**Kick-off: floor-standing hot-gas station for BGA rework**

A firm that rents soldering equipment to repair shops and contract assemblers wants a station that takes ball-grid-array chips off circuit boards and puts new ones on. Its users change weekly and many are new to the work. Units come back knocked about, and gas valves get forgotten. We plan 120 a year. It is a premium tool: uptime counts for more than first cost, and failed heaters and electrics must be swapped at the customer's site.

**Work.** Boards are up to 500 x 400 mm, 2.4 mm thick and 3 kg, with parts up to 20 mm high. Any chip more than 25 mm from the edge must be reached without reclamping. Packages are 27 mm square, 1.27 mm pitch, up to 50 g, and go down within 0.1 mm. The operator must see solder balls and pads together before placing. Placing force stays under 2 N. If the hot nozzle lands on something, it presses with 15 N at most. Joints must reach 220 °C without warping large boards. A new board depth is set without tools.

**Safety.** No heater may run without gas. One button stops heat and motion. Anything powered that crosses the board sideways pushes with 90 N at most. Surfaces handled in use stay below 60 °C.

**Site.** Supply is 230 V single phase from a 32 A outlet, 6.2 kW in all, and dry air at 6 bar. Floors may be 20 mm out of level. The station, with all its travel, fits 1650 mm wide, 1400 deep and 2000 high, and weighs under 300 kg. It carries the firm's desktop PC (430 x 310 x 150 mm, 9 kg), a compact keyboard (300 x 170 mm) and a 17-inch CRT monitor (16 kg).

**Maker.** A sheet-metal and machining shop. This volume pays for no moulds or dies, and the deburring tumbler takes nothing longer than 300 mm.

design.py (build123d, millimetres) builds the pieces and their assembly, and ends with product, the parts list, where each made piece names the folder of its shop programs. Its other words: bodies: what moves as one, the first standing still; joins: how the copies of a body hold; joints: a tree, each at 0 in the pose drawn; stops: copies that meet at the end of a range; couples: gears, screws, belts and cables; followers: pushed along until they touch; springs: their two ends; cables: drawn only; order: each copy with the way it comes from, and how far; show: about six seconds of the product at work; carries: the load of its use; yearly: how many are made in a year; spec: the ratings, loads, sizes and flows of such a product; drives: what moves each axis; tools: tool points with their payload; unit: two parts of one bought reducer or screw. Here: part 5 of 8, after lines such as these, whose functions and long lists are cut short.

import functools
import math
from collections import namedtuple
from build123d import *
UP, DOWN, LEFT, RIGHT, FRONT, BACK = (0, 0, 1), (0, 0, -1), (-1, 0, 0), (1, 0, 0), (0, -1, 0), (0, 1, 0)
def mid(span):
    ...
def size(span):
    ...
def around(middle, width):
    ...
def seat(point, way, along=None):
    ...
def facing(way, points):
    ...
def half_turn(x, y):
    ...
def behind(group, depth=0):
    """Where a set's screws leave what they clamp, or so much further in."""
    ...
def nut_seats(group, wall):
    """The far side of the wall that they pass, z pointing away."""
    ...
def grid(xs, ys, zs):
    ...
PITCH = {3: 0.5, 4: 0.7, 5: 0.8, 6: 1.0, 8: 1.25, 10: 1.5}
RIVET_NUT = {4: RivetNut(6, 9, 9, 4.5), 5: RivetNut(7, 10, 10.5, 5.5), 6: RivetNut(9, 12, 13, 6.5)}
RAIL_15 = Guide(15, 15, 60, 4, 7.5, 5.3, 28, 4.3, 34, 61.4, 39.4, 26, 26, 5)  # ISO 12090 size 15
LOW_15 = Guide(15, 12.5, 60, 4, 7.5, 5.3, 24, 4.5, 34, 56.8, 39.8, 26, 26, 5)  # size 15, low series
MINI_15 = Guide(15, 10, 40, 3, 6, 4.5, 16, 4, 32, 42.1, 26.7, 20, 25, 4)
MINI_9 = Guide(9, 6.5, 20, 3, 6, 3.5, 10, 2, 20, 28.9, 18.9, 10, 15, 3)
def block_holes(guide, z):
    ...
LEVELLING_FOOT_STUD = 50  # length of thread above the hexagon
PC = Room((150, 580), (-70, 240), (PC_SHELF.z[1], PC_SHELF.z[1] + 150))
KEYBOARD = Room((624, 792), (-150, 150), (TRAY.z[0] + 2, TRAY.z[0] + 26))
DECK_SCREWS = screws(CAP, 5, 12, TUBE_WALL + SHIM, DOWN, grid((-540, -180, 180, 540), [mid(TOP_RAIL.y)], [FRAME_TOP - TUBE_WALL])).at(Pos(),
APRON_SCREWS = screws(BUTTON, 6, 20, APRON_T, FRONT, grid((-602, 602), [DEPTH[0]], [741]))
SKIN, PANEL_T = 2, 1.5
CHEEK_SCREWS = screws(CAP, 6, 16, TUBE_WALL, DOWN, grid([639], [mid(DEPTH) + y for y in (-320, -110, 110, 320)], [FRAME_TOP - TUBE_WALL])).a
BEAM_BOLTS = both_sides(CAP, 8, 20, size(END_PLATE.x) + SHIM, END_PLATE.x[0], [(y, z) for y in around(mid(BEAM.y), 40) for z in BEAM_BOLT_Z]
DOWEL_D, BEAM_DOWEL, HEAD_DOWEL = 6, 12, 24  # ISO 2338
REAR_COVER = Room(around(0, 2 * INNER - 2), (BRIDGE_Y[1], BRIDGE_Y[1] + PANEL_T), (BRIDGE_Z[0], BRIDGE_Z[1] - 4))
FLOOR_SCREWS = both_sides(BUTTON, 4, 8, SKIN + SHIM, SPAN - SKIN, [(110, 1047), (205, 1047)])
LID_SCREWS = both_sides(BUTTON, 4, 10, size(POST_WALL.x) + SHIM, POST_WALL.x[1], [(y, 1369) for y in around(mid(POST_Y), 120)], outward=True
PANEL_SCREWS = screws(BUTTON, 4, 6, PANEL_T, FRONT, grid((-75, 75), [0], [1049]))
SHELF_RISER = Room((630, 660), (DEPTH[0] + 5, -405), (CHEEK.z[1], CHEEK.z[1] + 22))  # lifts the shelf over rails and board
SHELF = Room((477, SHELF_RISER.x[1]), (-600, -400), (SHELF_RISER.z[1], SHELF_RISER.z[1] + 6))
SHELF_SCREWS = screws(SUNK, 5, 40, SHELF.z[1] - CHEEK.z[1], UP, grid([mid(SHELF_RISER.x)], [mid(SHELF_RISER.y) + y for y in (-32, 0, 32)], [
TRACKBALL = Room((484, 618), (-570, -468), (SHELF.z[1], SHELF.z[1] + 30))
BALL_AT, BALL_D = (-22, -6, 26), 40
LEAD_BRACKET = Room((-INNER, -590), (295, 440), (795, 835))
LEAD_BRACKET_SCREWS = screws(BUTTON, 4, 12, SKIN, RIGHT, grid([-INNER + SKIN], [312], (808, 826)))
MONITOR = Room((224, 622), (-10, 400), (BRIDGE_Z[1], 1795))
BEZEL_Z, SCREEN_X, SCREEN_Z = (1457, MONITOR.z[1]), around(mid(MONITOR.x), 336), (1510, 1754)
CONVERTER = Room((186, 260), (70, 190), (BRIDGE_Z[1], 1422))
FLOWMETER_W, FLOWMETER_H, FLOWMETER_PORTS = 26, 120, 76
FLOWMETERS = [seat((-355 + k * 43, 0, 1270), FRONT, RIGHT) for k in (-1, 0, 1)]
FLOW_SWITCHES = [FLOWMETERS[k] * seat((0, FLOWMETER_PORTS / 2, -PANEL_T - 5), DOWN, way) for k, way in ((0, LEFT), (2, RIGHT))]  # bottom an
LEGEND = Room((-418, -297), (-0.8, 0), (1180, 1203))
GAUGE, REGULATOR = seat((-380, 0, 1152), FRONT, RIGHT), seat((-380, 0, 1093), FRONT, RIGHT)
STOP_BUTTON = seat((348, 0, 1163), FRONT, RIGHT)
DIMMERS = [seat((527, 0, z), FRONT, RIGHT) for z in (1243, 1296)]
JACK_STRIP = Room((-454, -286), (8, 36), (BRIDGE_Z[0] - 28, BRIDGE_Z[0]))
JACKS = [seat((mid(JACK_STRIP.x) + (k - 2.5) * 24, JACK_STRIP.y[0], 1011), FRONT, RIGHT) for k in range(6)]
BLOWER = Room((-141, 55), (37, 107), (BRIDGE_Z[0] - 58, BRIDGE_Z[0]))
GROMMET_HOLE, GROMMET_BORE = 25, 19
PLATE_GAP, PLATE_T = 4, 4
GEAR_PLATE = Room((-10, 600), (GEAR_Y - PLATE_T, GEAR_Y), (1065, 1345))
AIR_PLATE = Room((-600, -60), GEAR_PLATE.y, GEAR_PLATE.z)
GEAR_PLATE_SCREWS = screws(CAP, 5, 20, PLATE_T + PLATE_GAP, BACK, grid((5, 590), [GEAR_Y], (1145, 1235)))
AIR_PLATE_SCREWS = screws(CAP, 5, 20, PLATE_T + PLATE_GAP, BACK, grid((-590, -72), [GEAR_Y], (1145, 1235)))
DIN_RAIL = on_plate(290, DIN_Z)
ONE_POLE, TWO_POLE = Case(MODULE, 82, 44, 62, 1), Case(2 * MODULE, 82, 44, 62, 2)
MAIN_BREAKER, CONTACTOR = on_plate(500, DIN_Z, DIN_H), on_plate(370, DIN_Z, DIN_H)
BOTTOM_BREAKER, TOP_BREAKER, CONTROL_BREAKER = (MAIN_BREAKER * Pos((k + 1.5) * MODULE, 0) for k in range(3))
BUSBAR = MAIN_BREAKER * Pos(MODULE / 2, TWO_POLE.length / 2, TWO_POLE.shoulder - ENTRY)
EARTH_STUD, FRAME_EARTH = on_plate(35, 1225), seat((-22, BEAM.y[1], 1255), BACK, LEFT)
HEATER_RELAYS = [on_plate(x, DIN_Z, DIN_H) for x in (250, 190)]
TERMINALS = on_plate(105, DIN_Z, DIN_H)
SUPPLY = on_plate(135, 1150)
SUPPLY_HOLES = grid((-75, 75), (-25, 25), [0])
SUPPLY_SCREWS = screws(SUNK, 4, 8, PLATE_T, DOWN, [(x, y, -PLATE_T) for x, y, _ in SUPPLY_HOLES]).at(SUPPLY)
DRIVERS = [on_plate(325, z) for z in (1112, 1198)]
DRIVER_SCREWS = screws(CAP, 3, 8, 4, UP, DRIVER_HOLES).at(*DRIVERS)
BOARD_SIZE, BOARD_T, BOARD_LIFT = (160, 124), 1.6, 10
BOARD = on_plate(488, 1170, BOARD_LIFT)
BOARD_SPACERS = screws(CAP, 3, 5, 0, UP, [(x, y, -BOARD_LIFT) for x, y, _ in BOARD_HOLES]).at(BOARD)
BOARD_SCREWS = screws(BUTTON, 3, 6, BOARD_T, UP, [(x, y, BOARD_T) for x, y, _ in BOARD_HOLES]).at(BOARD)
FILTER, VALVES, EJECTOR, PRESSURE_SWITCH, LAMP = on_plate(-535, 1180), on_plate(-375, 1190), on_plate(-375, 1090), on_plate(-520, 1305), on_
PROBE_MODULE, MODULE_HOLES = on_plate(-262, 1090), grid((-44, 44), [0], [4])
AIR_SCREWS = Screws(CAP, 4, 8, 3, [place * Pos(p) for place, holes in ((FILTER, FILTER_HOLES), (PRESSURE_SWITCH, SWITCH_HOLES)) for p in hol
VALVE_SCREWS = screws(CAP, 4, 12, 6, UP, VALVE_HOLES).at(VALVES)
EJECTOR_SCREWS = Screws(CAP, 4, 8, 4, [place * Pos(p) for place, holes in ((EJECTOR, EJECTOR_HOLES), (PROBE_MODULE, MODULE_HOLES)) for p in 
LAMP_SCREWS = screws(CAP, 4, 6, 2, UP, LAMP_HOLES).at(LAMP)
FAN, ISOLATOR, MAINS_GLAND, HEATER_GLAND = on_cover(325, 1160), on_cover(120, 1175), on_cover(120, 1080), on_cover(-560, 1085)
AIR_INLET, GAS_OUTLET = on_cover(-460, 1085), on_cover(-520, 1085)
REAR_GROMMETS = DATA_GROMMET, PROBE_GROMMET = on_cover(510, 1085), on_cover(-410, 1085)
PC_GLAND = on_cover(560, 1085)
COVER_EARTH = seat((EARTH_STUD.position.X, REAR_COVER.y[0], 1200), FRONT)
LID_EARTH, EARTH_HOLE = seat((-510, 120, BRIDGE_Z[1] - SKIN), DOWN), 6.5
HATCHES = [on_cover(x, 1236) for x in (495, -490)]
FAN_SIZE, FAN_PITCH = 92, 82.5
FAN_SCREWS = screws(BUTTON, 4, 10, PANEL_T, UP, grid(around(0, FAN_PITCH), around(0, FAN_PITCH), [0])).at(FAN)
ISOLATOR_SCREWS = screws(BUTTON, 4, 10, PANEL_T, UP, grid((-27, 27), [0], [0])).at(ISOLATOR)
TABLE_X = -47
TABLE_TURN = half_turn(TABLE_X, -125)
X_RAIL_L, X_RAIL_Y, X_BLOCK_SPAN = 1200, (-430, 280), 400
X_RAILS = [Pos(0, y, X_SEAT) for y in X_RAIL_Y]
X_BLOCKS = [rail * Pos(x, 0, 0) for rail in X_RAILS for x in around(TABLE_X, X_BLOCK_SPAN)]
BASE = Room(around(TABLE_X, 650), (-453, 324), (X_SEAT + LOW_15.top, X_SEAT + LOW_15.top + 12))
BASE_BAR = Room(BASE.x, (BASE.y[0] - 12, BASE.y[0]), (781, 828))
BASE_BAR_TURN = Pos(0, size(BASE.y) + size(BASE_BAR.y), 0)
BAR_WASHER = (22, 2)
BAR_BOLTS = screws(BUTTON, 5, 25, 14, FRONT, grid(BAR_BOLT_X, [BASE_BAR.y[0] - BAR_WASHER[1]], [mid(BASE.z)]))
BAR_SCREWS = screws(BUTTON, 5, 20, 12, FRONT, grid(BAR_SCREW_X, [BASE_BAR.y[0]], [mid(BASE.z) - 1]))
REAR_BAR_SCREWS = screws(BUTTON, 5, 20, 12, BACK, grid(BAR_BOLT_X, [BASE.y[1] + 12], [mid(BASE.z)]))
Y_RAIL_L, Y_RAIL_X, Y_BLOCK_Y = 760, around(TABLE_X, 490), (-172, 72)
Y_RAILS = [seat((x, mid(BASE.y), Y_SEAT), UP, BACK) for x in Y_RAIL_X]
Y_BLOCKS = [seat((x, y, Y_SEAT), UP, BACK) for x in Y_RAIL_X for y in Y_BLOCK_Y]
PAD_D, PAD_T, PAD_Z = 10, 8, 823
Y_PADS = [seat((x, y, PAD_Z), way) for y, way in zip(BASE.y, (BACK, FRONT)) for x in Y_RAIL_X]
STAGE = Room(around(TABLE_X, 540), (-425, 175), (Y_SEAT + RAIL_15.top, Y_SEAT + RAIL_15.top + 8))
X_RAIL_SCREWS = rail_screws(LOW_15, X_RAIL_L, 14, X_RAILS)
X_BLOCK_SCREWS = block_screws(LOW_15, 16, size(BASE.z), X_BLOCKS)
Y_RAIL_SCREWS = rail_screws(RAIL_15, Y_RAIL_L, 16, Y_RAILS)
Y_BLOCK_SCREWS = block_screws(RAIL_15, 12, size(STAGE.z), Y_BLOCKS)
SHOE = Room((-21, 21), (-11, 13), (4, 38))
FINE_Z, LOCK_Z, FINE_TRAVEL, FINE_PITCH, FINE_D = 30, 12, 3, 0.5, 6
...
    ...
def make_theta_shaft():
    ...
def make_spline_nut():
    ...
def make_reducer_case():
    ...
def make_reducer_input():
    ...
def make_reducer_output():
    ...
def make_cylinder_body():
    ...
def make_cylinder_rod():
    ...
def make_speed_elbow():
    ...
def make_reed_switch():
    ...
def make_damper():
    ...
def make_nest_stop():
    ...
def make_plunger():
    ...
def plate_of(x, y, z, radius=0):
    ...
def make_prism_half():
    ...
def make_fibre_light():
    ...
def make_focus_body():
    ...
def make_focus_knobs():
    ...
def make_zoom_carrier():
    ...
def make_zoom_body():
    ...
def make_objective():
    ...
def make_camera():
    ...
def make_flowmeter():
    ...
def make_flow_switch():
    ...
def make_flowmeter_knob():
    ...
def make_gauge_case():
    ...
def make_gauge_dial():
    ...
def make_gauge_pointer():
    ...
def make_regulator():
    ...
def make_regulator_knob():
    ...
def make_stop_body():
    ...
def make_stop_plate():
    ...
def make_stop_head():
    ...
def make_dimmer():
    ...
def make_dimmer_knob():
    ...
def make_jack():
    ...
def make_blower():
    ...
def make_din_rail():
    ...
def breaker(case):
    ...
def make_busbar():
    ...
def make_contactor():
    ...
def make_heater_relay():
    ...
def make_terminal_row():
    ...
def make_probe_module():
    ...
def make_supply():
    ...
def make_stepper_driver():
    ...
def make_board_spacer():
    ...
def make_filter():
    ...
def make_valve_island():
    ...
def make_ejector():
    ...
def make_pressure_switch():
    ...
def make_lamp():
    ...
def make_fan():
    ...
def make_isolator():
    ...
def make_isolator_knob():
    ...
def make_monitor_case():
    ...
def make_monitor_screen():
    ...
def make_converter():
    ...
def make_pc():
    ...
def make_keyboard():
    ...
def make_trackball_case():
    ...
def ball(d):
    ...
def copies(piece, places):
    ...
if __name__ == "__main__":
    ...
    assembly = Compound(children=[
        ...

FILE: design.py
        *screwed(LID_SCREWS, FAN_SCREWS, ISOLATOR_SCREWS, WRAP_SCREWS),  # Button screw M4x10
        REAR_COVER.place * make_rear_cover(),  # Rear cover-1
        *copies(make_hatch(), HATCHES),  # Hatch
        LEAD_BRACKET.place * make_lead_bracket(),  # Lead bracket-1
        *screwed(LEAD_BRACKET_SCREWS),  # Lead bracket screw
        SHELF_RISER.place * make_shelf_riser(),  # Shelf riser-1
        SHELF.place * make_mouse_shelf(),  # Mouse shelf-1
        *screwed(SHELF_SCREWS),  # Shelf screw
        # Instruments
        *copies(make_flowmeter(), FLOWMETERS),  # Flowmeter
        *copies(make_flowmeter_knob(), [meter * Pos(0, -50, 26) for meter in FLOWMETERS]),  # Flowmeter knob
        *copies(plain_rod(8, 7), [meter * seat((0, -38, 12), BACK) for meter in FLOWMETERS]),  # Flowmeter float
        *copies(nut(10, 16, 5), [meter * Pos(0, y, -PANEL_T - 5) for meter in FLOWMETERS for y in around(0, FLOWMETER_PORTS)]),  # Flowmeter nut
        *copies(make_flow_switch(), FLOW_SWITCHES),  # Flow switch
        LEGEND.place * make_legend_plate(),  # Legend plate-1
        GAUGE * make_gauge_case(),  # Gauge case-1
        GAUGE * make_gauge_dial(),  # Gauge dial-1
        GAUGE * Rot(0, 0, -27) * make_gauge_pointer(),  # Gauge pointer-1
        GAUGE * Pos(0, 0, -PANEL_T - 5) * ring(40, 48, 5),  # Gauge nut-1
        REGULATOR * make_regulator(),  # Regulator-1
        REGULATOR * make_regulator_knob(),  # Regulator knob-1
        REGULATOR * ring(30, 39, 6),  # Regulator nut-1
        STOP_BUTTON * make_stop_body(),  # Stop button body-1
        STOP_BUTTON * make_stop_head(),  # Stop button head-1
        STOP_BUTTON * make_stop_plate(),  # Stop button plate-1
        STOP_BUTTON * Pos(0, 0, -PANEL_T - 6) * ring(22, 29, 6),  # Stop button nut-1
        *copies(make_dimmer(), DIMMERS),  # Dimmer
        *copies(nut(7, 10, 2), DIMMERS),  # Dimmer nut
        *copies(make_dimmer_knob(), DIMMERS),  # Dimmer knob
        JACK_STRIP.place * make_jack_strip(),  # Jack strip-1
        *copies(make_jack(), JACKS),  # Probe jack
        BLOWER.place * make_blower(),  # Blower-1
        # Electrics and pneumatics
        GEAR_PLATE.place * make_gear_plate(),  # Gear plate-1
        *screwed(GEAR_PLATE_SCREWS, AIR_PLATE_SCREWS, NUT_BLOCK_SCREWS),  # Cap screw M5x20
        *copies(ring(5.3, 12, PLATE_GAP), behind(GEAR_PLATE_SCREWS) + behind(AIR_PLATE_SCREWS)),  # Plate spacer
        EARTH_STUD * screw_in_sensor(5, 7, 10, 10),  # Earth stud-1
        EARTH_STUD * seat((0, 0, -PLATE_T), DOWN) * clinch_nut(5),  # Earth nut-1
        FRAME_EARTH * screw_in_sensor(5, 12, 10, 10),  # Frame earth stud-1
        DIN_RAIL * make_din_rail(),  # DIN rail-1
        MAIN_BREAKER * breaker(TWO_POLE),  # Main breaker-1
        BOTTOM_BREAKER * breaker(ONE_POLE),  # Bottom heater breaker-1
        TOP_BREAKER * breaker(ONE_POLE),  # Top heater breaker-1
        CONTROL_BREAKER * breaker(ONE_POLE),  # Control breaker-1
        BUSBAR * make_busbar(),  # Busbar-1
        CONTACTOR * make_contactor(),  # Contactor-1
        *copies(make_heater_relay(), HEATER_RELAYS),  # Heater relay
        TERMINALS * make_terminal_row(),  # Terminal row-1
        SUPPLY * make_supply(),  # Power supply-1
        *screwed(SUPPLY_SCREWS),  # Supply screw
        *copies(make_stepper_driver(), DRIVERS),  # Stepper driver
        *screwed(DRIVER_SCREWS),  # Driver screw
        *copies(make_board_spacer(), BOARD_SPACERS.seats),  # Board spacer
        BOARD * make_interface_board(),  # Interface board-1
        *screwed(BOARD_SCREWS, CLIP_SCREWS, HEATER_FLAG_SCREWS, SEAT_SCREWS, SHIELD_SCREWS, PICKUP_FLAG_SCREWS),  # Button screw M3x6
        AIR_PLATE.place * make_air_plate(),  # Air plate-1
        FILTER * make_filter(),  # Air filter-1
        PRESSURE_SWITCH * make_pressure_switch(),  # Pressure switch-1
        *screwed(AIR_SCREWS, EJECTOR_SCREWS),  # Air screw
        VALVES * make_valve_island(),  # Valve island-1
        *screwed(VALVE_SCREWS, Y_BLOCK_SCREWS, FINE_BRACKET_SCREWS.at(X_BRAKE), FINE_BRACKET_SCREWS.at(Y_BRAKE)),  # Cap screw M4x12
        EJECTOR * make_ejector(),  # Ejector-1
        PROBE_MODULE * make_probe_module(),  # Probe module-1
        LAMP * make_lamp(),  # Illuminator-1
        *screwed(LAMP_SCREWS),  # Illuminator screw
        FAN * make_fan(),  # Fan-1
        ISOLATOR * make_isolator(),  # Isolator-1
        ISOLATOR * make_isolator_knob(),  # Isolator knob-1
        MAINS_GLAND * gland(25, 15),  # Mains gland-1
        MAINS_GLAND * Pos(0, 0, -PANEL_T - 5) * nut(25, 30, 5),  # Mains gland nut-1
        *copies(gland(20, 12), LEAD_GLANDS),  # Lead gland
        *copies(nut(20, 24, 5), [place * Pos(0, 0, -t - 5) for place, t in zip(LEAD_GLANDS, (PANEL_T, SKIN, PLENUM_T))]),  # Lead gland nut
        PC_GLAND * gland(16, 7),  # PC gland-1
        PC_GLAND * Pos(0, 0, -PANEL_T - 5) * nut(16, 22, 5),  # PC gland nut-1
        GAS_OUTLET * push_in(14, 8, 14, 6),  # Gas outlet-1
        GAS_OUTLET * Pos(0, 0, -PANEL_T - 4) * nut(14, 17, 4),  # Gas outlet nut-1
        AIR_INLET * push_in(16, 8, 14),  # Bulkhead-1
        AIR_INLET * Pos(0, 0, -PANEL_T - 4) * nut(16, 19, 4),  # Bulkhead nut-1
        *copies(screw_in_sensor(6, 8, 9, 10), [COVER_EARTH, LID_EARTH, TERMINAL_EARTH, WRAP_EARTH]),  # Cover earth stud
        *copies(nut(6, 10, 3.2), [stud * Pos(0, 0, -wall - 3.2) for stud, wall in ((COVER_EARTH, PANEL_T), (LID_EARTH, SKIN), (TERMINAL_EARTH, PLENUM_T), (WRAP_EARTH, SKIN))]),  # Cover earth nut
        *copies(grommet(GROMMET_HOLE, GROMMET_BORE, PANEL_T), REAR_GROMMETS),  # Rear grommet
        # Board table
        *copies(profile_rail(LOW_15, X_RAIL_L), X_RAILS),  # X rail
        *copies(rail_block(LOW_15), X_BLOCKS),  # X block
        *screwed(X_RAIL_SCREWS),  # X rail screw
        X_BAR * make_x_brake_bar(),  # X brake bar-1
        *screwed(X_BAR_SCREWS),  # X bar screw
        BASE.place * make_table_base(),  # Table base-1
        *screwed(X_BLOCK_SCREWS, Y_RAIL_SCREWS, HEATER_RAIL_SCREWS, HEATER_BLOCK_SCREWS, SHUTTLE_RAIL_SCREWS, ROD_LUG_SCREWS),  # Cap screw M4x16
        *copies(profile_rail(RAIL_15, Y_RAIL_L), Y_RAILS),  # Y rail
        *copies(rail_block(RAIL_15), Y_BLOCKS),  # Y block
        Y_BAR * make_y_brake_bar(),  # Y brake bar-1
        *screwed(Y_BAR_SCREWS),  # Y bar screw
        *copies(make_base_bar(), [BASE_BAR.place, BASE_BAR_TURN * BASE_BAR.place]),  # Base bar
        *copies(ring(5.3, *BAR_WASHER), [s * Pos(0, 0, -BAR_WASHER[1]) for s in BAR_BOLTS.seats]),  # Bar washer
        *screwed(BAR_BOLTS),  # Bar bolt

        *screwed(BAR_SCREWS, REAR_BAR_SCREWS),  # Bar screw
        *copies(make_pad(), [place * Pos(0, 0, PAD_T) for place in Y_PADS]),  # Y pad
        STAGE.place * make_stage_plate(),  # Stage plate-1
        *copies(make_fine_bracket(), BRAKES),  # Fine bracket
        *copies(make_brake_shoe(), BRAKES),  # Brake shoe
        *copies(make_fine_screw(), FINE_SCREWS),  # Fine screw
        *copies(nut(6, 10, 3.2), [place * Pos(0, 0, -size(FINE_BRACKET.x) - 3.25 - k * 3.2) for place in FINE_SCREWS for k in (0, 1)]),  # Fine nut
        *copies(make_fine_spring(), [brake * seat((SHOE.x[1], 0, FINE_Z), RIGHT) for brake in BRAKES]),  # Fine spring
        *copies(thumb_screw(5, 12, 16, 8), LOCK_SCREWS),  # Lock screw
        RISER_PLACES[0] * make_socket_riser(),  # Socket riser-1
        *copies(make_riser(), RISER_PLACES[1:]),  # Riser
        EARTH_SOCKET * make_earth_socket(),  # Earth socket-1
        *copies(make_frame_rail(), [FRAME_RAIL.place, TABLE_TURN * FRAME_RAIL.place]),  # Frame rail
        *copies(make_cross_rod(), [seat((CROSS_ROD.x[0], y, CROSS_ROD_Z), RIGHT) for y in CROSS_ROD_Y]),  # Cross rod
        *copies(make_board_support(), [Pos(x, 0) * SUPPORT.place for x in SUPPORT_X]),  # Board support
        *copies(make_support_pin(), [Pos(x, SUPPORT_PIN_Y[0], SUPPORT.z[1]) for x in SUPPORT_X]),  # Support pin
        *screwed(SUPPORT_GRUBS),  # Support set screw
        FRONT_BAR.place * make_front_bar(),  # Front bar-1
        REAR_BAR.place * make_rear_bar(),  # Rear bar-1
        *screwed(FRAME_SCREWS),  # Frame screw
        *copies(make_chain_end(), CHAIN_ENDS),  # Chain end
        LEAD_CLAMP * make_lead_clamp(),  # Lead clamp-1
        *screwed(CHAIN_SCREWS, BASE_LEAD_SCREWS),  # Chain screw
        *copies(make_slot_nut(), [Pos(x, FRONT_SCREW_Y, FRAME_Z[1]) for x in SLOT_X]),  # Slot nut
        *copies(make_guide_nut(), [Pos(s.position.X, s.position.Y, FRAME_Z[1]) for s in REAR_CLAMPS.seats]),  # Guide nut
        FRONT_RAIL.place * make_front_board_rail(),  # Front board rail-1
        *screwed(FRONT_RAIL_SCREWS),  # Front rail screw
        *copies(make_board_clip(), CLIPS),  # Board clip
        REAR_RAIL.place * make_rear_board_rail(),  # Rear board rail-1
        *copies(thumb_screw(5, REAR_CLAMPS.length, 20, 5), REAR_CLAMPS.seats),  # Rear clamp
        *copies(make_board_plunger(), BOARD_PLUNGERS),  # Board plunger
        *copies(make_handle_lug(), [Pos(x - HANDLE_LUG_X[0], 0) * HANDLE_LUG.place for x in HANDLE_LUG_X]),  # Handle lug
        Pos(size(HANDLE_LUG_X) / 2, 0) * HANDLE_LUG.place * make_handle_stay(),  # Handle stay-1
        *screwed(HANDLE_SCREWS),  # Handle screw
        seat((HANDLE.x[0], HANDLE_Y, HANDLE_Z), RIGHT) * make_handle_rod(),  # Handle rod-1
        *copies(make_probe_collar(), COLLARS),  # Probe collar
        *screwed(COLLAR_GRUBS),  # Collar set screw
        # Bottom heater
        *copies(ring(5.3, 14, PLENUM.z[0] - STAGE.z[1]), [Pos(p) for p in PLENUM_FEET]),  # Plenum spacer
        PLENUM.place * make_plenum_pan(),  # Plenum pan-1
        *copies(ring(5.2, 11, FOOT_WAVE), [Pos(x, y, PLENUM_FRONT.z[0]) for x, y, _ in PLENUM_FEET]),  # Plenum washer
        *copies(shoulder_screw(4, 7, FOOT_SHOULDER), [Pos(p) for p in PLENUM_FEET]),  # Plenum screw
        PLENUM_FRONT.place * make_plenum_front(),  # Plenum front-1
        PLENUM_BACK.place * make_plenum_back(),  # Plenum back-1
        FLOOR_LINING.place * make_floor_lining(),  # Floor lining-1
        *copies(make_side_lining(), [SIDE_LINING.place, half_turn(TABLE_X, mid(CHAMBER.y)) * SIDE_LINING.place]),  # Side lining
        FRONT_LINING.place * make_front_lining(),  # Front lining-1
        BAFFLE * make_plenum_baffle(),  # Plenum baffle-1
        BAFFLE * Rot(180, 0, 0) * screw_in_sensor(BAFFLE_THREAD, 7, 14, 5),  # Baffle plug-1
        ELEMENT_REST.place * make_element_rest(),  # Element rest-1
        *copies(make_bottom_element(), ELEMENTS),  # Bottom element
        *copies(nut(10, 16, 5), ELEMENT_ENDS),  # Element nut
        PLENUM_INLET * push_in(BAFFLE_THREAD, 8, 9, 6),  # Plenum inlet-1
        PLENUM_PROBE * screw_in_sensor(6, 8, 9, 16, 60),  # Plenum thermocouple-1
        PLENUM_CUTOUT * screw_in_sensor(6, 8, 15, 14),  # Plenum cut-out-1
        PLENUM_EARTH * screw_in_sensor(6, 8, 9, 10),  # Plenum earth stud-1
        PLENUM_TERMINALS.place * make_plenum_terminals(),  # Plenum terminals-1
        *screwed(PLENUM_TERMINAL_SCREWS, LEAD_NUT_SCREWS, RETAINER_SCREWS, PICKUP_NUT_SCREWS, DRIVE_BLOCK_SCREWS, FLOAT_BLOCK_SCREWS),  # Cap screw M3x10
        *copies(nut(6, 10, 3.2), [place * Pos(0, 0, -PLENUM_T - 3.2) for place in PLENUM_FITTINGS]),  # Plenum sensor nut
        GASKET.place * make_plenum_gasket(),  # Plenum gasket-1
        PLENUM_TOP.place * make_plenum_top(),  # Plenum top-1
        *copies(make_tapping_screw(), PLENUM_TOP_SCREWS),  # Plenum top screw
        TERMINAL_COVER.place * make_terminal_cover(),  # Terminal cover-1
        *copies(grommet(*SMALL_GROMMET, PLENUM_T), TERMINAL_WAYS),  # Terminal grommet
        *copies(screw_in_sensor(4, 6, 7, 10), [STAGE_EARTH, BACKPLATE_EARTH]),  # Plate earth stud
        # Head
        BACKPLATE.place * make_backplate(),  # Backplate-1
        *screwed(HEAD_BOLTS),  # Head bolt
        seat((HEAD_WAY[0], BACK_Y, HEAD_WAY[1]), FRONT) * grommet(HEAD_WAY[2], HEAD_WAY[2] - 4, size(BACKPLATE.y)),  # Cable sleeve-1
        *copies(plain_rod(DOWEL_D, HEAD_DOWEL), HEAD_DOWELS),  # Head dowel
        HEAD_FLOOR.place * make_head_floor(),  # Head floor-1
        *screwed(HEAD_FLOOR_SCREWS),  # Head floor screw
        *copies(make_cover_standoff(), facing(FRONT, STANDOFF_AT)),  # Cover standoff
        *screwed(STANDOFF_SCREWS),  # Standoff screw
        HEAD_WRAP.place * make_head_wrap(),  # Head wrap-1
        SIDE_PLUG * hole_plug(SKIN, 11),  # Side plug-1
        CAMERA_WAY * grommet(*SMALL_GROMMET, SKIN),  # Camera grommet-1
        COOLING_JET * push_in(6, 6, 8),  # Cooling jet-1
        HEAD_FRONT.place * make_head_front(),  # Head front-1
        *screwed(FRONT_SCREWS),  # Front screw
        HEATER_RAIL * profile_rail(RAIL_15, HEATER_RAIL_L),  # Heater rail-1
        *copies(rail_block(RAIL_15), HEATER_BLOCKS),  # Heater block
        HEATER_PLATE.place * make_heater_carriage(),  # Heater carriage-1
        NUT_BLOCK.place * make_nut_block(),  # Nut block-1
        Pos(*LEAD_AT, LEAD_SCREW_Z[0]) * make_lead_screw(),  # Lead screw-1
        seat((*LEAD_AT, NUT_PLATE.z[0]), DOWN) * flanged_nut(LEAD_D, *LEAD_NUT, 28),  # Lead nut-1
        NUT_PLATE.place * make_nut_plate(),  # Nut plate-1
        *copies(shoulder_screw(5, size(NUT_PLATE.z), size(NUT_BLOCK.z) + HEATER_FLOAT), FLOAT_PINS),  # Float pin
        *copies(make_heater_spring(), FLOAT_PINS),  # Heater spring
        HEATER_TOUCH * screw_in_sensor(8, 5.5, 13, 18),  # Heater touch sensor-1
        FOOT_BEARING.place * make_foot_bearing_block(),  # Foot bearing block-1
        THRUST_BEARING.place * make_thrust_bearing_block(),  # Thrust bearing block-1
        Pos(*LEAD_AT, FOOT_BEARING.z[1] - 7) * outer_ring(BEARING_608),  # Foot bearing outer-1
        Pos(*LEAD_AT, FOOT_BEARING.z[1] - 7) * inner_ring(BEARING_608),  # Foot bearing inner-1
        Pos(*LEAD_AT, FOOT_BEARING.z[1]) * ring(*HEATER_BUFFER),  # Heater buffer-1
        *copies(outer_ring(BEARING_608), [Pos(*LEAD_AT, THRUST_BEARING.z[1] - z) for z in (14, 7)]),  # Thrust bearing outer
        *copies(inner_ring(BEARING_608), [Pos(*LEAD_AT, THRUST_BEARING.z[1] - z) for z in (14, 7)]),  # Thrust bearing inner
        Pos(*LEAD_AT, THRUST_BEARING.z[1]) * ring(JOURNAL, 12.4, 8),  # Bearing lock nut-1
        RETAINER.place * make_bearing_retainer(),  # Bearing retainer-1
        MOTOR_PLATE.place * make_heater_motor_plate(),  # Heater motor plate-1
        *screwed(HEATER_MOUNT_SCREWS),  # Heater mount screw
        Pos(*LEAD_AT, MOTOR_PLATE.z[1]) * make_heater_motor(),  # Heater motor-1
        Pos(*LEAD_AT, MOTOR_PLATE.z[1] - 21) * make_heater_motor_shaft(),  # Heater motor shaft-1
        *screwed(HEATER_MOTOR_SCREWS),  # Heater motor screw
        Pos(*LEAD_AT, COUPLING_Z[0]) * make_coupling(),  # Coupling-1
        Pos(*LEAD_AT, WIND_KNOB_Z[0]) * make_wind_knob(),  # Wind knob-1
        *screwed(WIND_GRUB),  # Wind set screw
        HEATER_FLAG * make_sensor_flag(),  # Sensor flag-1
        *copies(make_fork_sensor(), FORKS),  # Fork sensor
        *screwed(FORK_SCREWS, REDUCER_SCREWS, HOOD_SCREWS, NEST_HANDLE_SCREWS),  # Button screw M3x8
        HEATER_ARM.place * make_heater_arm(),  # Heater arm-1
        *screwed(HEATER_ARM_SCREWS),  # Heater arm screw
        *copies(ring(4.3, 8, BARREL_Z[1] - HEATER_ARM.z[1]), [s * Pos(0, 0, -HEATER_SCREWS.grip) for s in HEATER_SCREWS.seats]),  # Heater spacer
        Pos(*AXIS, BARREL_Z[1]) * make_heater_cap(),  # Heater cap-1
        *screwed(HEATER_SCREWS),  # Heater screw
        Pos(*AXIS, CAP_TOP - BUSH_POCKET[1]) * ring(PICKUP_TUBE[0] + 0.1, *TUBE_BUSH),  # Tube bush-1
        Pos(*AXIS, CAP_TOP) * make_bush_cover(),  # Bush cover-1
        *screwed(BUSH_COVER_SCREWS),  # Bush cover screw
        Pos(*AXIS, BARREL_Z[0]) * make_heater_barrel(),  # Heater barrel-1
        Pos(*AXIS, SEAT_Z[2]) * ring(CORE_D + 0.2, 36.8, CORE_L),  # Heater insulation-1
        Pos(*AXIS, SEAT_Z[2] + CORE_L) * ring(27, 36, 1),  # Core washer-1
        Pos(*AXIS, SEAT_Z[2]) * make_top_element(),  # Top element-1
        Pos(*AXIS, SEAT_Z[0]) * make_nozzle_seat(),  # Nozzle seat-1
        HEATER_PROBE * screw_in_sensor(4, 7, 7, 14, 7),  # Nozzle thermocouple-1
        HEATER_CUTOUT * screw_in_sensor(4, 6, 15, 14),  # Heater cut-out-1
        NOZZLE_CUTOUT * screw_in_sensor(4, 9, 15, 14),  # Nozzle cut-out-1
        NOZZLE_KEY * plain_rod(KEY_D, KEY_L),  # Nozzle key-1
        HEATER_EARTH * screw_in_sensor(4, 6, 7, 10),  # Heater earth stud-1
        GAS_INLET * push_in(6, 6, 4.5),  # Gas inlet-1
        SHIELD.place * make_heat_shield(),  # Heat shield-1
        Pos(*AXIS, NOZZLE_Z[0]) * make_nozzle_body(),  # Nozzle body-1
        Pos(*AXIS, NOZZLE_Z[1]) * make_nozzle_roof(),  # Nozzle roof-1
        Pos(*AXIS, SEAT_Z[0]) * make_nozzle_collar(),  # Nozzle collar-1
        Pos(*AXIS, NOZZLE_BAFFLE_Z) * make_nozzle_baffle(),  # Nozzle baffle-1
        NOZZLE_SCREW * thumb_screw(4, 12, 11, 5),  # Nozzle screw-1
        PICKUP_RAIL * profile_rail(MINI_15, PICKUP_RAIL_L),  # Pickup rail-1
        *copies(rail_block(MINI_15), [DRIVE_BLOCK, FLOAT_BLOCK]),  # Pickup block
        *screwed(PICKUP_RAIL_SCREWS),  # Pickup rail screw
        PICKUP_MOTOR_PLATE.place * make_pickup_motor_plate(),  # Pickup motor plate-1
        STEADY.place * make_screw_steady(),  # Screw steady-1
        *screwed(PICKUP_MOUNT_SCREWS),  # Pickup mount screw
        Pos(*PICKUP_AT, STEADY.z[0]) * ring(8.06, 12.03, 8),  # Steady bush-1
        Pos(*PICKUP_AT, PICKUP_MOTOR_PLATE.z[0]) * make_pickup_motor(),  # Pickup motor-1
        Pos(*PICKUP_AT, PICKUP_MOTOR_PLATE.z[0]) * make_pickup_lead_screw(),  # Pickup lead screw-1
        Pos(*PICKUP_AT, SHELF_TOP) * flanged_nut(NEMA_17[4], 10.2, 22, 3.5, 16, 15),  # Pickup nut-1
        *screwed(PICKUP_MOTOR_SCREWS),  # Pickup motor screw
        DRIVE_BRACKET.place * make_drive_bracket(),  # Drive bracket-1
        PICKUP_FLAG * make_pickup_flag(),  # Pickup flag-1
        Pos(*TOUCH_SENSOR, SHELF_TOP) * screw_in_sensor(8, 8, 13, 18),  # Touch sensor-1
        FLOAT_PLATE.place * make_float_plate(),  # Float plate-1
        PICKUP_ARM.place * make_pickup_arm(),  # Pickup arm-1
        *screwed(PICKUP_ARM_SCREWS),  # Pickup arm screw
        Pos(*HANGER_PIN, SHELF_TOP) * ring(*FORCE_SENSOR),  # Force sensor-1
        Pos(*HANGER_PIN, PICKUP_ARM.z[1]) * shoulder_screw(4, 8, SHELF_TOP + FORCE_SENSOR[2] - PICKUP_ARM.z[1]),  # Hanger screw-1
        Pos(*BALANCE_PIN, SHELF_TOP) * make_balance_spring(),  # Balance spring-1
        Pos(*BALANCE_PIN, SHELF_TOP + BALANCE_SPRING[2]) * ring(4.3, 9, 0.8),  # Balance washer-1
        *screwed(BALANCE_SCREW),  # Balance screw
        seat((*BALANCE_PIN, PICKUP_ARM.z[0]), DOWN) * nut(4, 7, 3.2),  # Balance nut-1
        *copies(outer_ring(BEARING_688), THETA_BEARINGS),  # Theta bearing outer
        *copies(inner_ring(BEARING_688), THETA_BEARINGS),  # Theta bearing inner
        *copies(ring(8.05, 10.5, PRELOAD_T), [Pos(*at, PICKUP_ARM.z[1]) for at in (AXIS, THETA_AT)]),  # Preload spring
        *copies(ring(8.05, 10.5, size(THETA_GAP) - SPACER_RELIEF), THETA_SPACERS),  # Bearing spacer
        *copies(ring(13.5, 15.85, size(THETA_GAP)), THETA_SPACERS),  # Outer spacer
        Pos(*AXIS, SPINDLE_Z[0]) * make_pickup_spindle(),  # Pickup spindle-1
        Pos(*THETA_AT, SPINDLE_Z[0]) * make_theta_sleeve(),  # Theta sleeve-1
        Pos(*AXIS, PULLEY_Z) * pulley(PULLEY_TEETH[1]),  # Large pulley-1
        Pos(*THETA_AT, PULLEY_Z) * pulley(PULLEY_TEETH[0]),  # Small pulley-1
        *screwed(PULLEY_GRUBS),  # Pulley set screw
        Pos(*AXIS, PULLEY_Z + 9.5) * make_theta_belt(),  # Theta belt-1
        Pos(*IDLER_AT, PICKUP_ARM.z[1]) * make_belt_idler(),  # Belt idler-1
        seat((*IDLER_AT, PICKUP_ARM.z[0]), DOWN) * ring(5.3, 10, 1),  # Idler washer-1
        seat((*IDLER_AT, PICKUP_ARM.z[0] - 1), DOWN) * nut(5, 8, 4.7),  # Idler nut-1
        Pos(*AXIS, SPINDLE_Z[1]) * push_in(5, 4, 4),  # Vacuum swivel-1
        Pos(*AXIS, SPINDLE_Z[0]) * make_tube_collet(),  # Tube collet-1
        Pos(*AXIS, PICKUP_TUBE[2][0]) * make_pickup_tube(),  # Pickup tube-1
        Pos(*AXIS, TIP_STUB[1]) * make_pickup_tip(),  # Pickup tip-1
        Pos(*AXIS, TIP_Z) * make_vacuum_cup(),  # Vacuum cup-1
        REDUCER * make_reducer_case(),  # Reducer case-1
        REDUCER * make_reducer_input(),  # Reducer input-1
        REDUCER * make_reducer_output(),  # Reducer output-1
        *screwed(HUB_GRUB, SPLINE_GRUB),  # Hub set screw
        Pos(*THETA_AT, THETA_SHAFT_Z[0]) * make_theta_shaft(),  # Theta shaft-1
        Pos(*THETA_AT, SPINDLE_Z[0]) * make_spline_nut(),  # Spline nut-1
        Pos(*THETA_AT, THETA_KNOB_Z[0]) * make_theta_knob(),  # Theta knob-1
        *screwed(THETA_GRUB),  # Theta set screw
        # Optics shuttle
        SHUTTLE_BEAM.place * make_shuttle_beam(),  # Shuttle beam-1
        *screwed(SHUTTLE_BEAM_SCREWS),  # Shuttle beam screw
        *copies(make_lock_nut(), nut_seats(SHUTTLE_BEAM_SCREWS, HANGER_WALL)),  # Hanger nut
        SHUTTLE_RAIL * profile_rail(RAIL_15, SHUTTLE_RAIL_L),  # Shuttle rail-1
        *copies(rail_block(RAIL_15), SHUTTLE_BLOCKS),  # Shuttle block

        ANCHOR.place * make_cylinder_anchor(),  # Cylinder anchor-1
        END_STOP.place * make_end_stop(),  # End stop-1
        *screwed(ANCHOR_SCREWS),  # Anchor screw
        *screwed(END_STOP_SCREWS),  # End stop screw
        *copies(make_damper(), DAMPERS),  # Damper
        *copies(nut(8, 13, 4), DAMPER_NUTS),  # Damper nut
        CARRIAGE.place * make_shuttle_carriage(),  # Shuttle carriage-1
        *screwed(SHUTTLE_BLOCK_SCREWS),  # Shuttle block screw
        CYLINDER * make_cylinder_body(),  # Cylinder body-1
        CYLINDER * make_cylinder_rod(),  # Cylinder rod-1
        *screwed(PIVOT_SCREW),  # Pivot screw
        *copies(make_speed_elbow(), CYLINDER_ELBOWS),  # Speed elbow
        *copies(make_reed_switch(), REED_SWITCHES),  # Reed switch
        seat((ROD_LUG.x[0], mid(CARRIAGE.y), SHUTTLE_Z), LEFT) * nut(6, 10, 3.2),  # Rod nut-1
        ROD_LUG.place * make_rod_lug(),  # Rod lug-1
        BOX_FLOOR.place * make_housing_floor(),  # Housing floor-1
        *copies(make_housing_side(), [Pos(x - BOX_SIDE_X[0], 0) * BOX_SIDE.place for x in BOX_SIDE_X]),  # Housing side
        *screwed(BOX_SIDE_SCREWS, BOX_BACK_SCREWS),  # Side screw
        BOX_BACK.place * make_housing_back(),  # Housing back-1
        *screwed(BOX_SCREWS),  # Housing screw
        HOUSING.place * make_housing_hood(),  # Housing hood-1
        HOOD_PLUG * hole_plug(PANEL_T, 4),  # Hood plug-1
        Pos(*PRISM, BOX_FLOOR.z[1]) * plate_of(CUBE, CUBE + 4, 2),  # Polariser-1
        PRISM_SEAT.place * make_prism_seat(),  # Prism seat-1
        *screwed(PRISM_SEAT_SCREWS),  # Prism seat screw
        *screwed(PRISM_JACKS),  # Prism jack screw
        *screwed(PRISM_PIVOT),  # Prism pivot
        *copies(ring(*PRISM_SPRING), [s * Pos(0, 0, -PRISM_SPRING[2]) for s in PRISM_SEAT_SCREWS.seats]),  # Prism spring
        *copies(make_prism_half(), [Pos(*PRISM, OPTICS_Z) * Rot(turn, 0, 0) for turn in (0, 180)]),  # Prism half
        seat((PRISM[0], PRISM[1] + CUBE / 2, OPTICS_Z), BACK, RIGHT) * plate_of(CUBE - 2, CUBE - 2, MIRROR[2]),  # Rear mirror-1
        MIRROR_MOUNT.place * make_mirror_mount(),  # Mirror mount-1
        *screwed(MIRROR_MOUNT_SCREWS),  # Mirror mount screw
        Pos(PRISM[0], SCOPE[1], OPTICS_Z) * Rot(-45, 0, 0) * Pos(0, 0, -MIRROR[2]) * plate_of(*MIRROR),  # Turning mirror-1
        seat((PRISM[0], TRIM_Y - 26, TRIM_Z), FRONT) * thumb_screw(4, 26, 18, 5),  # Trim screw-1
        *copies(make_fibre_light(), [Pos(*PRISM, HOUSING.z[1]), LOWER_LIGHT]),  # Fibre light
        *screwed(LIGHT_SCREWS),  # Light screw
        NEST_RAIL * profile_rail(MINI_9, NEST_RAIL_L),  # Nest rail-1
        NEST_BLOCK * rail_block(MINI_9),  # Nest block-1
        *screwed(NEST_RAIL_SCREWS),  # Nest rail screw
        *copies(make_nest_stop(), NEST_STOPS.seats),  # Nest stop
        NEST_RISER.place * make_nest_riser(),  # Nest riser-1
        NEST_PLUNGER * make_plunger(),  # Nest plunger-1
        NEST_PLUNGER * Pos(0, 0, DETENT_BALL / 2 - DETENT_DROP) * ball(DETENT_BALL),  # Nest plunger ball-1
        NEST.place * make_chip_nest(),  # Chip nest-1
        *screwed(NEST_SCREWS),  # Nest screw
        Pos(*NEST_AT, NEST.z[1] - 3) * make_nest_insert(),  # Nest insert-1
        NEST_HANDLE.place * make_nest_handle(),  # Nest handle-1
        # Microscope
        ARM_BLOCK.place * make_arm_block(),  # Arm block-1
        *screwed(ARM_BLOCK_SCREWS),  # Arm block screw
        OPTICS_ARM.place * make_optics_arm(),  # Optics arm-1
        *screwed(ARM_BOLTS),  # Arm bolt
        Pos(*POST_AT, OPTICS_ARM.z[1]) * make_optics_post(),  # Optics post-1
        *screwed(POST_SCREW),  # Post screw
        POST_CLAMP * thumb_screw(8, 48, 30, 14),  # Post clamp-1
        FOCUS_BODY.place * make_focus_body(),  # Focus body-1
        seat((FOCUS_KNOB[0], mid(FOCUS_BODY.y), FOCUS_KNOB[1]), FRONT) * make_focus_knobs(),  # Focus knobs-1
        Pos(*SCOPE, CARRIER_Z[0]) * make_zoom_carrier(),  # Zoom carrier-1
        CARRIER_SCREW * thumb_screw(4, 20, 18, 8),  # Carrier screw-1
        Pos(*SCOPE, ZOOM_Z[0]) * make_zoom_body(),  # Zoom body-1
        Pos(*SCOPE, OBJECTIVE_Z[0]) * make_objective(),  # Objective-1
        Pos(*SCOPE, ZOOM_Z[1]) * make_camera_coupler(),  # Camera coupler-1
        COUPLER_SCREW * thumb_screw(4, 30, 9, 8),  # Coupler screw-1
        CAMERA.place * make_camera(),  # Camera-1
        # Computer
        MONITOR.place * make_monitor_case(),  # Monitor case-1
        seat((mid(SCREEN_X), MONITOR.y[0] + 14, mid(SCREEN_Z)), FRONT, RIGHT) * make_monitor_screen(),  # Monitor screen-1
        CONVERTER.place * make_converter(),  # Video converter-1
        PC.place * make_pc(),  # PC-1
        KEYBOARD.place * make_keyboard(),  # Keyboard-1
        TRACKBALL.place * make_trackball_case(),  # Trackball case-1
        TRACKBALL.place * Pos(BALL_AT) * ball(BALL_D),  # Trackball ball-1
    ])

# ================================================================ product
STEEL, SHEET, STAINLESS = "mild steel S235", "steel DC01", "stainless steel 304"
ALUMINIUM, SOFT_ALUMINIUM = "aluminium 6061-T6", "aluminium 5052-H32"
CREAM, PANEL_PAINT, DECK_PAINT, HEAD_PAINT, GREY = "#c4beae paint", "#b8b6aa paint", "#bcae94 paint", "#d0c8c4 paint", "#9c9c98 paint"
BLACK, BLACK_PAINT, BRIGHT, INOX, PALE, TARNISHED = "black anodised", "black paint", "aluminium", "stainless steel", "#d4d6d4 stainless steel", "#6c6058 stainless steel"


def made(folder, material, finish, **more):
    return {"folder": folder, "material": material, "finish": finish, **more}


def bought(name, material, finish, grams, threads=None):
    return {"bought": name, "material": material, "finish": finish, "grams": grams, **({"threads": threads} if threads else {})}


def point(place, *offset):
    return [round(v, 3) for v in (place * Pos(*offset or (0, 0, 0))).position]


def way_of(place, *local):
    return [round(v, 3) + 0 for v in (place * Pos(*local)).position - place.position]


def male(d, pitch, z0, z1, x=0, y=0):
    return [{"male": True, "d": d, "pitch": pitch, "from": [x, y, z0], "to": [x, y, z1]}]


def female(d, pitch, z0, z1, x=0, y=0):
    return [{"male": False, "d": d, "pitch": pitch, "from": [x, y, z0], "to": [x, y, z1]}]


def tapped_holes(m, mouths, depth):
    return [t for x, y, z in mouths for t in female(m, PITCH[m], z, z - depth, x, y)]


def side_thread(d, pitch, room, start, end):
    return {"male": False, "d": d, "pitch": pitch, "from": list(Vector(start) - room.origin), "to": list(Vector(end) - room.origin)}


def rivet_thread(m):
    return female(m, PITCH[m], RIVET_NUT[m].thread - RIVET_NUT[m].length, -RIVET_NUT[m].length)


def block_threads(guide):
    return tapped_holes(guide.m, block_holes(guide, guide.top), guide.deep)


PULLEY_THREAD = [{"male": False, "d": 3, "pitch": 0.5, "from": [8, 0, 4.5], "to": [4, 0, 4.5]}]

PIECES = {
    # Stand and deck
    "Leg": made("leg", STEEL, CREAM),
    "Foot plate": made("foot_plate", STEEL, CREAM),
    "Top rail": made("top_rail", STEEL, CREAM),
    "Side rail": made("side_rail", STEEL, CREAM),
    "Low side rail": made("low_side_rail", STEEL, CREAM),
    "Low rail": made("low_rail", STEEL, CREAM),
    "Back panel": made("back_panel", SHEET, GREY),
    "PC shelf": made("pc_shelf", SHEET, CREAM),
    "Tray arm": made("tray_arm", STEEL, CREAM),
    "Keyboard tray": made("keyboard_tray", SHEET, CREAM),
    "Foot stud": bought("levelling foot M10 x 50, base 50, 350 kg", "zinc steel", "zinc steel", 46.7, male(10, 1.5, 0, LEVELLING_FOOT_STUD)),
    "Foot base": bought("levelling foot M10 x 50, base 50, 350 kg", "pa6", "black plastic", 10.5),
    "Foot nut": {"bought": "ISO4032 M10"},
    "Deck shim": bought("laminated shim 5.3 x 20 x 1", "stainless steel 304", "stainless steel", 2.3),
    "Deck": made("deck", ALUMINIUM, DECK_PAINT),
    "Apron": made("apron", STEEL, CREAM),
    "Deck screw": {"bought": DECK_SCREWS.name},
    "Apron nut": bought("blind rivet nut M6, countersunk head, steel", "zinc steel", "zinc steel", 3.6, rivet_thread(6)),
    "Apron screw": {"bought": APRON_SCREWS.name},
    # Cheeks, posts and bridge
    "Right cheek": made("right_cheek", STEEL, CREAM),
    "Left cheek": made("left_cheek", STEEL, CREAM),
    "Cheek cap": made("cheek_cap", SHEET, CREAM),
    "Post wall": made("post_wall", STEEL, CREAM),
    "Post shell": made("post_shell", SHEET, CREAM),
    "Post cap": made("post_cap", SHEET, CREAM),
    "Cheek nut": bought("blind rivet nut M6, countersunk head, steel", "zinc steel", "zinc steel", 3.6, rivet_thread(6)),
    "Cheek screw": {"bought": CHEEK_SCREWS.name},
    "Shelf nut": bought("blind rivet nut M5, countersunk head, steel", "zinc steel", "zinc steel", 1.8, rivet_thread(5)),
    "Bracket nut": bought("blind rivet nut M4, countersunk head, steel", "zinc steel", "zinc steel", 1.2, rivet_thread(4)),
    "Weld nut": bought("hexagon weld nut M8, DIN 929, unplated", "mild steel S235", "steel", 5.5, female(8, 1.25, 0, 6.5)),
    "Buffer": bought("rubber buffer 20 x 20 with M6 x 18 stud", "rubber NR", "black rubber", 13, male(6, 1, 0, -18)),
    "Bridge beam": made("bridge_beam", STEEL, CREAM),
    "End plate": made("end_plate", STEEL, CREAM),
    "Head stub": made("head_stub", STEEL, CREAM),
    "Head pad": made("head_pad", STEEL, CREAM),
    "Hanger": made("hanger", STEEL, CREAM),
    "Plate nut": bought("blind rivet nut M5, countersunk head, steel", "zinc steel", "zinc steel", 1.8, rivet_thread(5)),
    "Beam bolt": {"bought": BEAM_BOLTS.name},
    "Beam shim": bought("laminated shim 8.4 x 18 x 1", "stainless steel 304", "stainless steel", 1.6),
    "Beam dowel": {"bought": "ISO2338 6x12"},
    "Bridge floor": made("bridge_floor", SHEET, PANEL_PAINT),
    "Button screw M4x8": {"bought": FLOOR_SCREWS.name},
    "Bridge shim": bought("laminated shim 4.3 x 12 x 1", "stainless steel 304", "stainless steel", 0.8),
    "Panel nut": {"bought": "CLINCH M4"},
    "Floor grommet": bought("rubber grommet 25 x 19 x 2", "rubber EPDM", "black rubber", 3),
    "Left panel": made("left_panel", SHEET, PANEL_PAINT),
    "Right panel": made("right_panel", SHEET, PANEL_PAINT),
    "Panel screw": {"bought": PANEL_SCREWS.name},
    "Bridge lid": made("bridge_lid", SHEET, CREAM),
    "Button screw M4x10": {"bought": LID_SCREWS.name},
    "Rear cover": made("rear_cover", SHEET, PANEL_PAINT),
    "Hatch": made("hatch", "PC", "clear"),
    "Lead bracket": made("lead_bracket", SHEET, BLACK_PAINT),
    "Lead bracket screw": {"bought": LEAD_BRACKET_SCREWS.name},
    "Shelf riser": made("shelf_riser", ALUMINIUM, CREAM),
    "Mouse shelf": made("mouse_shelf", ALUMINIUM, DECK_PAINT),
    "Shelf screw": {"bought": SHELF_SCREWS.name},
    # Instruments
    "Flowmeter": bought("flowmeter with needle valve, acrylic, 20 to 200 l/min", "acrylic", "clear", 110, [t for y in around(0, FLOWMETER_PORTS) for t in male(10, 1, 0, -14, 0, y)]),
    "Flowmeter knob": bought("flowmeter with needle valve, acrylic, 20 to 200 l/min", "acetal (POM)", "black plastic", 3),
    "Flowmeter float": bought("flowmeter with needle valve, acrylic, 20 to 200 l/min", "glass", "black", 1),
    "Flowmeter nut": {"bought": "ISO4035 M10x1"},
    "Flow switch": bought("gas flow switch, reed contact 24 V 0.5 A, shut above 30 l/min, M10 x 1 and push-in outlet", "pa6", "grey plastic", 22, female(10, 1, 0, 8)),
    "Legend plate": made("legend_plate", SOFT_ALUMINIUM, BLACK),
    "Gauge case": bought("panel pressure gauge 40, 0 to 10 bar, with push-in socket for 4 mm tube", "stainless steel 304", "stainless steel", 70, male(40, 1, 0, -22)),
    "Gauge dial": bought("panel pressure gauge 40, 0 to 10 bar, with push-in socket for 4 mm tube", "aluminium", "white paint", 2),
    "Gauge pointer": bought("panel pressure gauge 40, 0 to 10 bar, with push-in socket for 4 mm tube", "aluminium", "black paint", 0.3),
    "Gauge nut": bought("ring nut M40 x 1", "pa6", "black plastic", 3, female(40, 1, 0, 5)),
    "Regulator": bought("panel pressure regulator, 0.5 to 8 bar", "aluminium", "aluminium", 170, male(30, 1.5, -PANEL_T, 8)),
    "Regulator knob": bought("panel pressure regulator, 0.5 to 8 bar", "acetal (POM)", "#c8a020 plastic", 12),
    "Regulator nut": bought("ring nut M30 x 1.5", "brass", "brass", 20, female(30, 1.5, 0, 6)),
    "Stop button body": bought("emergency stop button 22 mm, twist release, 2 NC, 10 A", "pa6", "chrome", 42, male(22, 1.5, 0, -13)),
    "Stop button head": bought("emergency stop button 22 mm, twist release, 2 NC, 10 A", "pa6", "#701818 plastic", 10),
    "Stop button plate": bought("legend plate for a 22 mm button", "aluminium", "white paint", 6),
    "Stop button nut": bought("ring nut M22 x 1.5", "pa6", "grey plastic", 4, female(22, 1.5, 0, 6)),
    "Dimmer": bought("rotary potentiometer 16 mm, 10k linear, M7", "zinc steel", "zinc steel", 8, male(7, 0.75, -PANEL_T, 5)),
    "Dimmer nut": bought("panel nut M7 x 0.75", "brass", "nickel", 1, female(7, 0.75, 0, 2)),
    "Dimmer knob": bought("push-on control knob 28, 6 mm shaft", "ABS", "black plastic", 6),
    "Jack strip": made("jack_strip", SHEET, CREAM),
    "Probe jack": bought("miniature type K thermocouple panel socket", "pa6", "#d8c860 plastic", 5),
    "Blower": bought("cross-flow cooling blower 24 V 12 W", "aluminium", "#303030 paint", 520, tapped_holes(4, [(x, y - mid(BLOWER.y), size(BLOWER.z)) for x, y, _ in grid(around(0, 170), [55], [0])], 8)),
    # Electrics and pneumatics
    "Gear plate": made("gear_plate", SOFT_ALUMINIUM, BRIGHT),
    "Cap screw M5x20": {"bought": GEAR_PLATE_SCREWS.name},
    "Plate spacer": bought("spacer 12 x 5.3 x 4", "zinc steel", "zinc steel", 2),
    "Earth stud": bought("earth stud M5 with ring terminal and toothed washer", "brass", "nickel", 5, male(5, 0.8, 0, -7)),
    "Earth nut": {"bought": "CLINCH M5"},
    "Frame earth stud": bought("earth stud M5 x 12 with ring terminal and toothed washer", "brass", "nickel", 6, male(5, 0.8, 0, -12)),
    "DIN rail": bought("top-hat rail 35 x 7.5, 520 long", "zinc steel", "zinc steel", 180),
    "Main breaker": bought("circuit breaker with 30 mA residual-current trip, 2 pole 230 V 32 A, DIN rail clip", "pa6", "white plastic", 220),
    "Bottom heater breaker": bought("circuit breaker 230 V 20 A, DIN rail clip", "pa6", "white plastic", 110),
    "Top heater breaker": bought("circuit breaker 230 V 10 A, DIN rail clip", "pa6", "white plastic", 110),
    "Control breaker": bought("circuit breaker 230 V 6 A, DIN rail clip", "pa6", "white plastic", 110),
    "Busbar": bought("insulated pin busbar, 4 pins, 63 A", "copper", "grey plastic", 25),
    "Contactor": bought("contactor 3 pole 40 A, coil 24 V DC 5 W, DIN rail clip", "pa6", "grey plastic", 480),
    "Heater relay": bought("solid state relay 230 V 30 A on its heat sink, control 4 to 32 V DC, DIN rail clip", "aluminium", "black paint", 380),
    "Terminal row": bought("terminal row 8 x 16 mm2, 76 A, with bridges and neutral and earth tiers, DIN rail clip", "pa6", "grey plastic", 160),
    "Power supply": bought("enclosed power supply 24 V 200 W, 8.8 A, 215 x 115 x 30", "aluminium", "aluminium", 660, tapped_holes(4, SUPPLY_HOLES, -5)),
    "Supply screw": {"bought": SUPPLY_SCREWS.name},
    "Stepper driver": bought("stepper driver 24 V 4.2 A, step and direction", "aluminium", "black paint", 280),
    "Driver screw": {"bought": DRIVER_SCREWS.name},
    "Board spacer": bought("hexagon standoff M3 x 10, male and female", "brass", "nickel", 2, male(3, 0.5, 0, -6) + female(3, 0.5, BOARD_LIFT, BOARD_LIFT - 6)),
    "Interface board": made("interface_board", "FR4", "green"),
    "Button screw M3x6": {"bought": BOARD_SCREWS.name},
    "Air plate": made("air_plate", SOFT_ALUMINIUM, BRIGHT),
    "Air filter": bought("compressed air filter 5 micron, 10 bar, with bracket", "aluminium", "aluminium", 220),
    "Pressure switch": bought("gas pressure switch 24 V, 1 to 10 bar", "pa6", "grey plastic", 70),
    "Air screw": {"bought": AIR_SCREWS.name},
    "Valve island": bought("valve island 24 V 3 W a coil: one 5/3 with two coils, exhausted in the middle, and four 3/2 solenoid valves", "aluminium", "aluminium", 1020),
    "Cap screw M4x12": {"bought": VALVE_SCREWS.name},
    "Ejector": bought("vacuum ejector with filter and vacuum switch 24 V", "pa6", "blue plastic", 90),
    "Probe module": bought("thermocouple input module, 8 channels type K, RS-485, 24 V 1 W", "ABS", "grey plastic", 90),
    "Illuminator": bought("fibre-optic illuminator, two dimmed channels, 230 V 100 W", "mild steel S235", "black paint", 1400),
    "Illuminator screw": {"bought": LAMP_SCREWS.name},
    "Fan": bought("fan 92 x 25, 24 V 3 W", "PBT-GF30", "black plastic", 95, tapped_holes(4, grid(around(0, FAN_PITCH), around(0, FAN_PITCH), [-PANEL_T]), 10)),
    "Isolator": bought("mains isolator switch 2 pole 230 V 40 A, with earth terminal", "pa6", "black plastic", 190, tapped_holes(4, grid((-27, 27), [0], [-PANEL_T]), 9.5)),
    "Isolator knob": bought("mains isolator switch 2 pole 230 V 40 A, with earth terminal", "pa6", "red plastic", 18),
    "Mains gland": bought("cable gland M25", "pa6", "black plastic", 22, male(25, 1.5, 0, -9)),
    "Mains gland nut": bought("gland locknut M25", "pa6", "black plastic", 3, female(25, 1.5, 0, 5)),
    "Lead gland": bought("cable gland M20, brass, silicone seal", "brass", "nickel", 38, male(20, 1.5, 0, -9)),
    "Lead gland nut": bought("gland locknut M20, brass", "brass", "nickel", 7, female(20, 1.5, 0, 5)),
    "PC gland": bought("cable gland M16", "pa6", "black plastic", 8, male(16, 1.5, 0, -9)),
    "PC gland nut": bought("gland locknut M16", "pa6", "black plastic", 2, female(16, 1.5, 0, 5)),
    "Gas outlet": bought("bulkhead push-in fitting M14 for 8 mm tube", "brass", "nickel", 22, male(14, 1, 0, -14)),
    "Gas outlet nut": bought("panel nut M14 x 1", "brass", "nickel", 3, female(14, 1, 0, 4)),
    "Bulkhead": bought("bulkhead push-in fitting M16 for 8 mm tube", "brass", "nickel", 30, male(16, 1, 0, -14)),
    "Bulkhead nut": bought("panel nut M16 x 1", "brass", "nickel", 4, female(16, 1, 0, 4)),
    "Cover earth stud": bought("earth stud M6 with ring terminal and toothed washer", "brass", "nickel", 5, male(6, 1, 0, -8)),
    "Cover earth nut": {"bought": "ISO4035 M6"},
    "Rear grommet": bought("rubber grommet 25 x 19 x 1.5", "rubber EPDM", "black rubber", 3),
    # Board table
    "X rail": bought("profile rail 15, low series, 1200 long, with two blocks, 7.8 kN", "bearing steel", "ground steel", 1500),
    "X block": bought("profile rail 15, low series, 1200 long, with two blocks, 7.8 kN", "bearing steel", "ground steel", 150, block_threads(LOW_15)),
    "X rail screw": {"bought": X_RAIL_SCREWS.name},
    "X brake bar": made("x_brake_bar", STEEL, "chrome"),
    "X bar screw": {"bought": X_BAR_SCREWS.name},
    "Table base": made("table_base", ALUMINIUM, BLACK),
    "Cap screw M4x16": {"bought": X_BLOCK_SCREWS.name},
    "Y rail": bought("profile rail 15, black chrome, 760 long, with two blocks, 11.4 kN", "bearing steel", "blackened steel", 1100),
    "Y block": bought("profile rail 15, black chrome, 760 long, with two blocks, 11.4 kN", "bearing steel", "blackened steel", 180, block_threads(RAIL_15)),
    "Y brake bar": made("y_brake_bar", STEEL, "blackened steel"),
    "Y bar screw": {"bought": Y_BAR_SCREWS.name},
    "Base bar": made("base_bar", ALUMINIUM, BLACK),
    "Bar washer": bought("large washer M5, 22 x 2", "stainless steel 304", "stainless steel", 5),
    "Bar bolt": {"bought": BAR_BOLTS.name, "finish": "stainless steel"},
    "Bar screw": {"bought": BAR_SCREWS.name},
    "Y pad": {"bought": "FOOT 10x8"},
    "Stage plate": made("stage_plate", ALUMINIUM, BLACK),
    "Fine bracket": made("fine_bracket", ALUMINIUM, BLACK),
    "Brake shoe": made("brake_shoe", "brass C360", "nickel", threads=[dict(male=False, d=FINE_D, pitch=FINE_PITCH, **{"from": [-6, 0, FINE_Z], "to": [6, 0, FINE_Z]})]),
    "Fine screw": bought("fine adjustment lead screw M6 x 0.5 with knob", "stainless steel 303", "black paint", 55, male(FINE_D, FINE_PITCH, -10, -size(FINE_BRACKET.x) - 9)),
    "Fine nut": {"bought": "ISO4035 M6x0.5"},
    "Fine spring": made("fine_spring", "spring steel", "steel"),
    "Lock screw": bought("thumb screw M5 x 12 with brass tip", "stainless steel 303", "stainless steel", 13, male(5, 0.8, 0, -12)),
    "Socket riser": made("socket_riser", ALUMINIUM, BLACK),
    "Riser": made("riser", ALUMINIUM, BLACK),
    "Earth socket": bought("earthing socket 4 mm for a wrist strap, M6", "brass", "nickel", 12, male(6, 1, 0, -8)),
    "Frame rail": made("frame_rail", ALUMINIUM, BLACK),
    "Cross rod": made("cross_rod", STAINLESS, INOX),
    "Board support": made("board_support", ALUMINIUM, BLACK),
    "Support pin": made("support_pin", "stainless steel 303", INOX, threads=male(4, 0.7, -1.5, -7)),
    "Support set screw": {"bought": SUPPORT_GRUBS.name},
    "Front bar": made("front_bar", ALUMINIUM, BLACK),
    "Rear bar": made("rear_bar", ALUMINIUM, BLACK),
    "Frame screw": {"bought": FRAME_SCREWS.name},
    "Chain end": bought("end link of a cable chain 34 x 17, bend radius 40, 400 long", "pa6", "black plastic", 6),
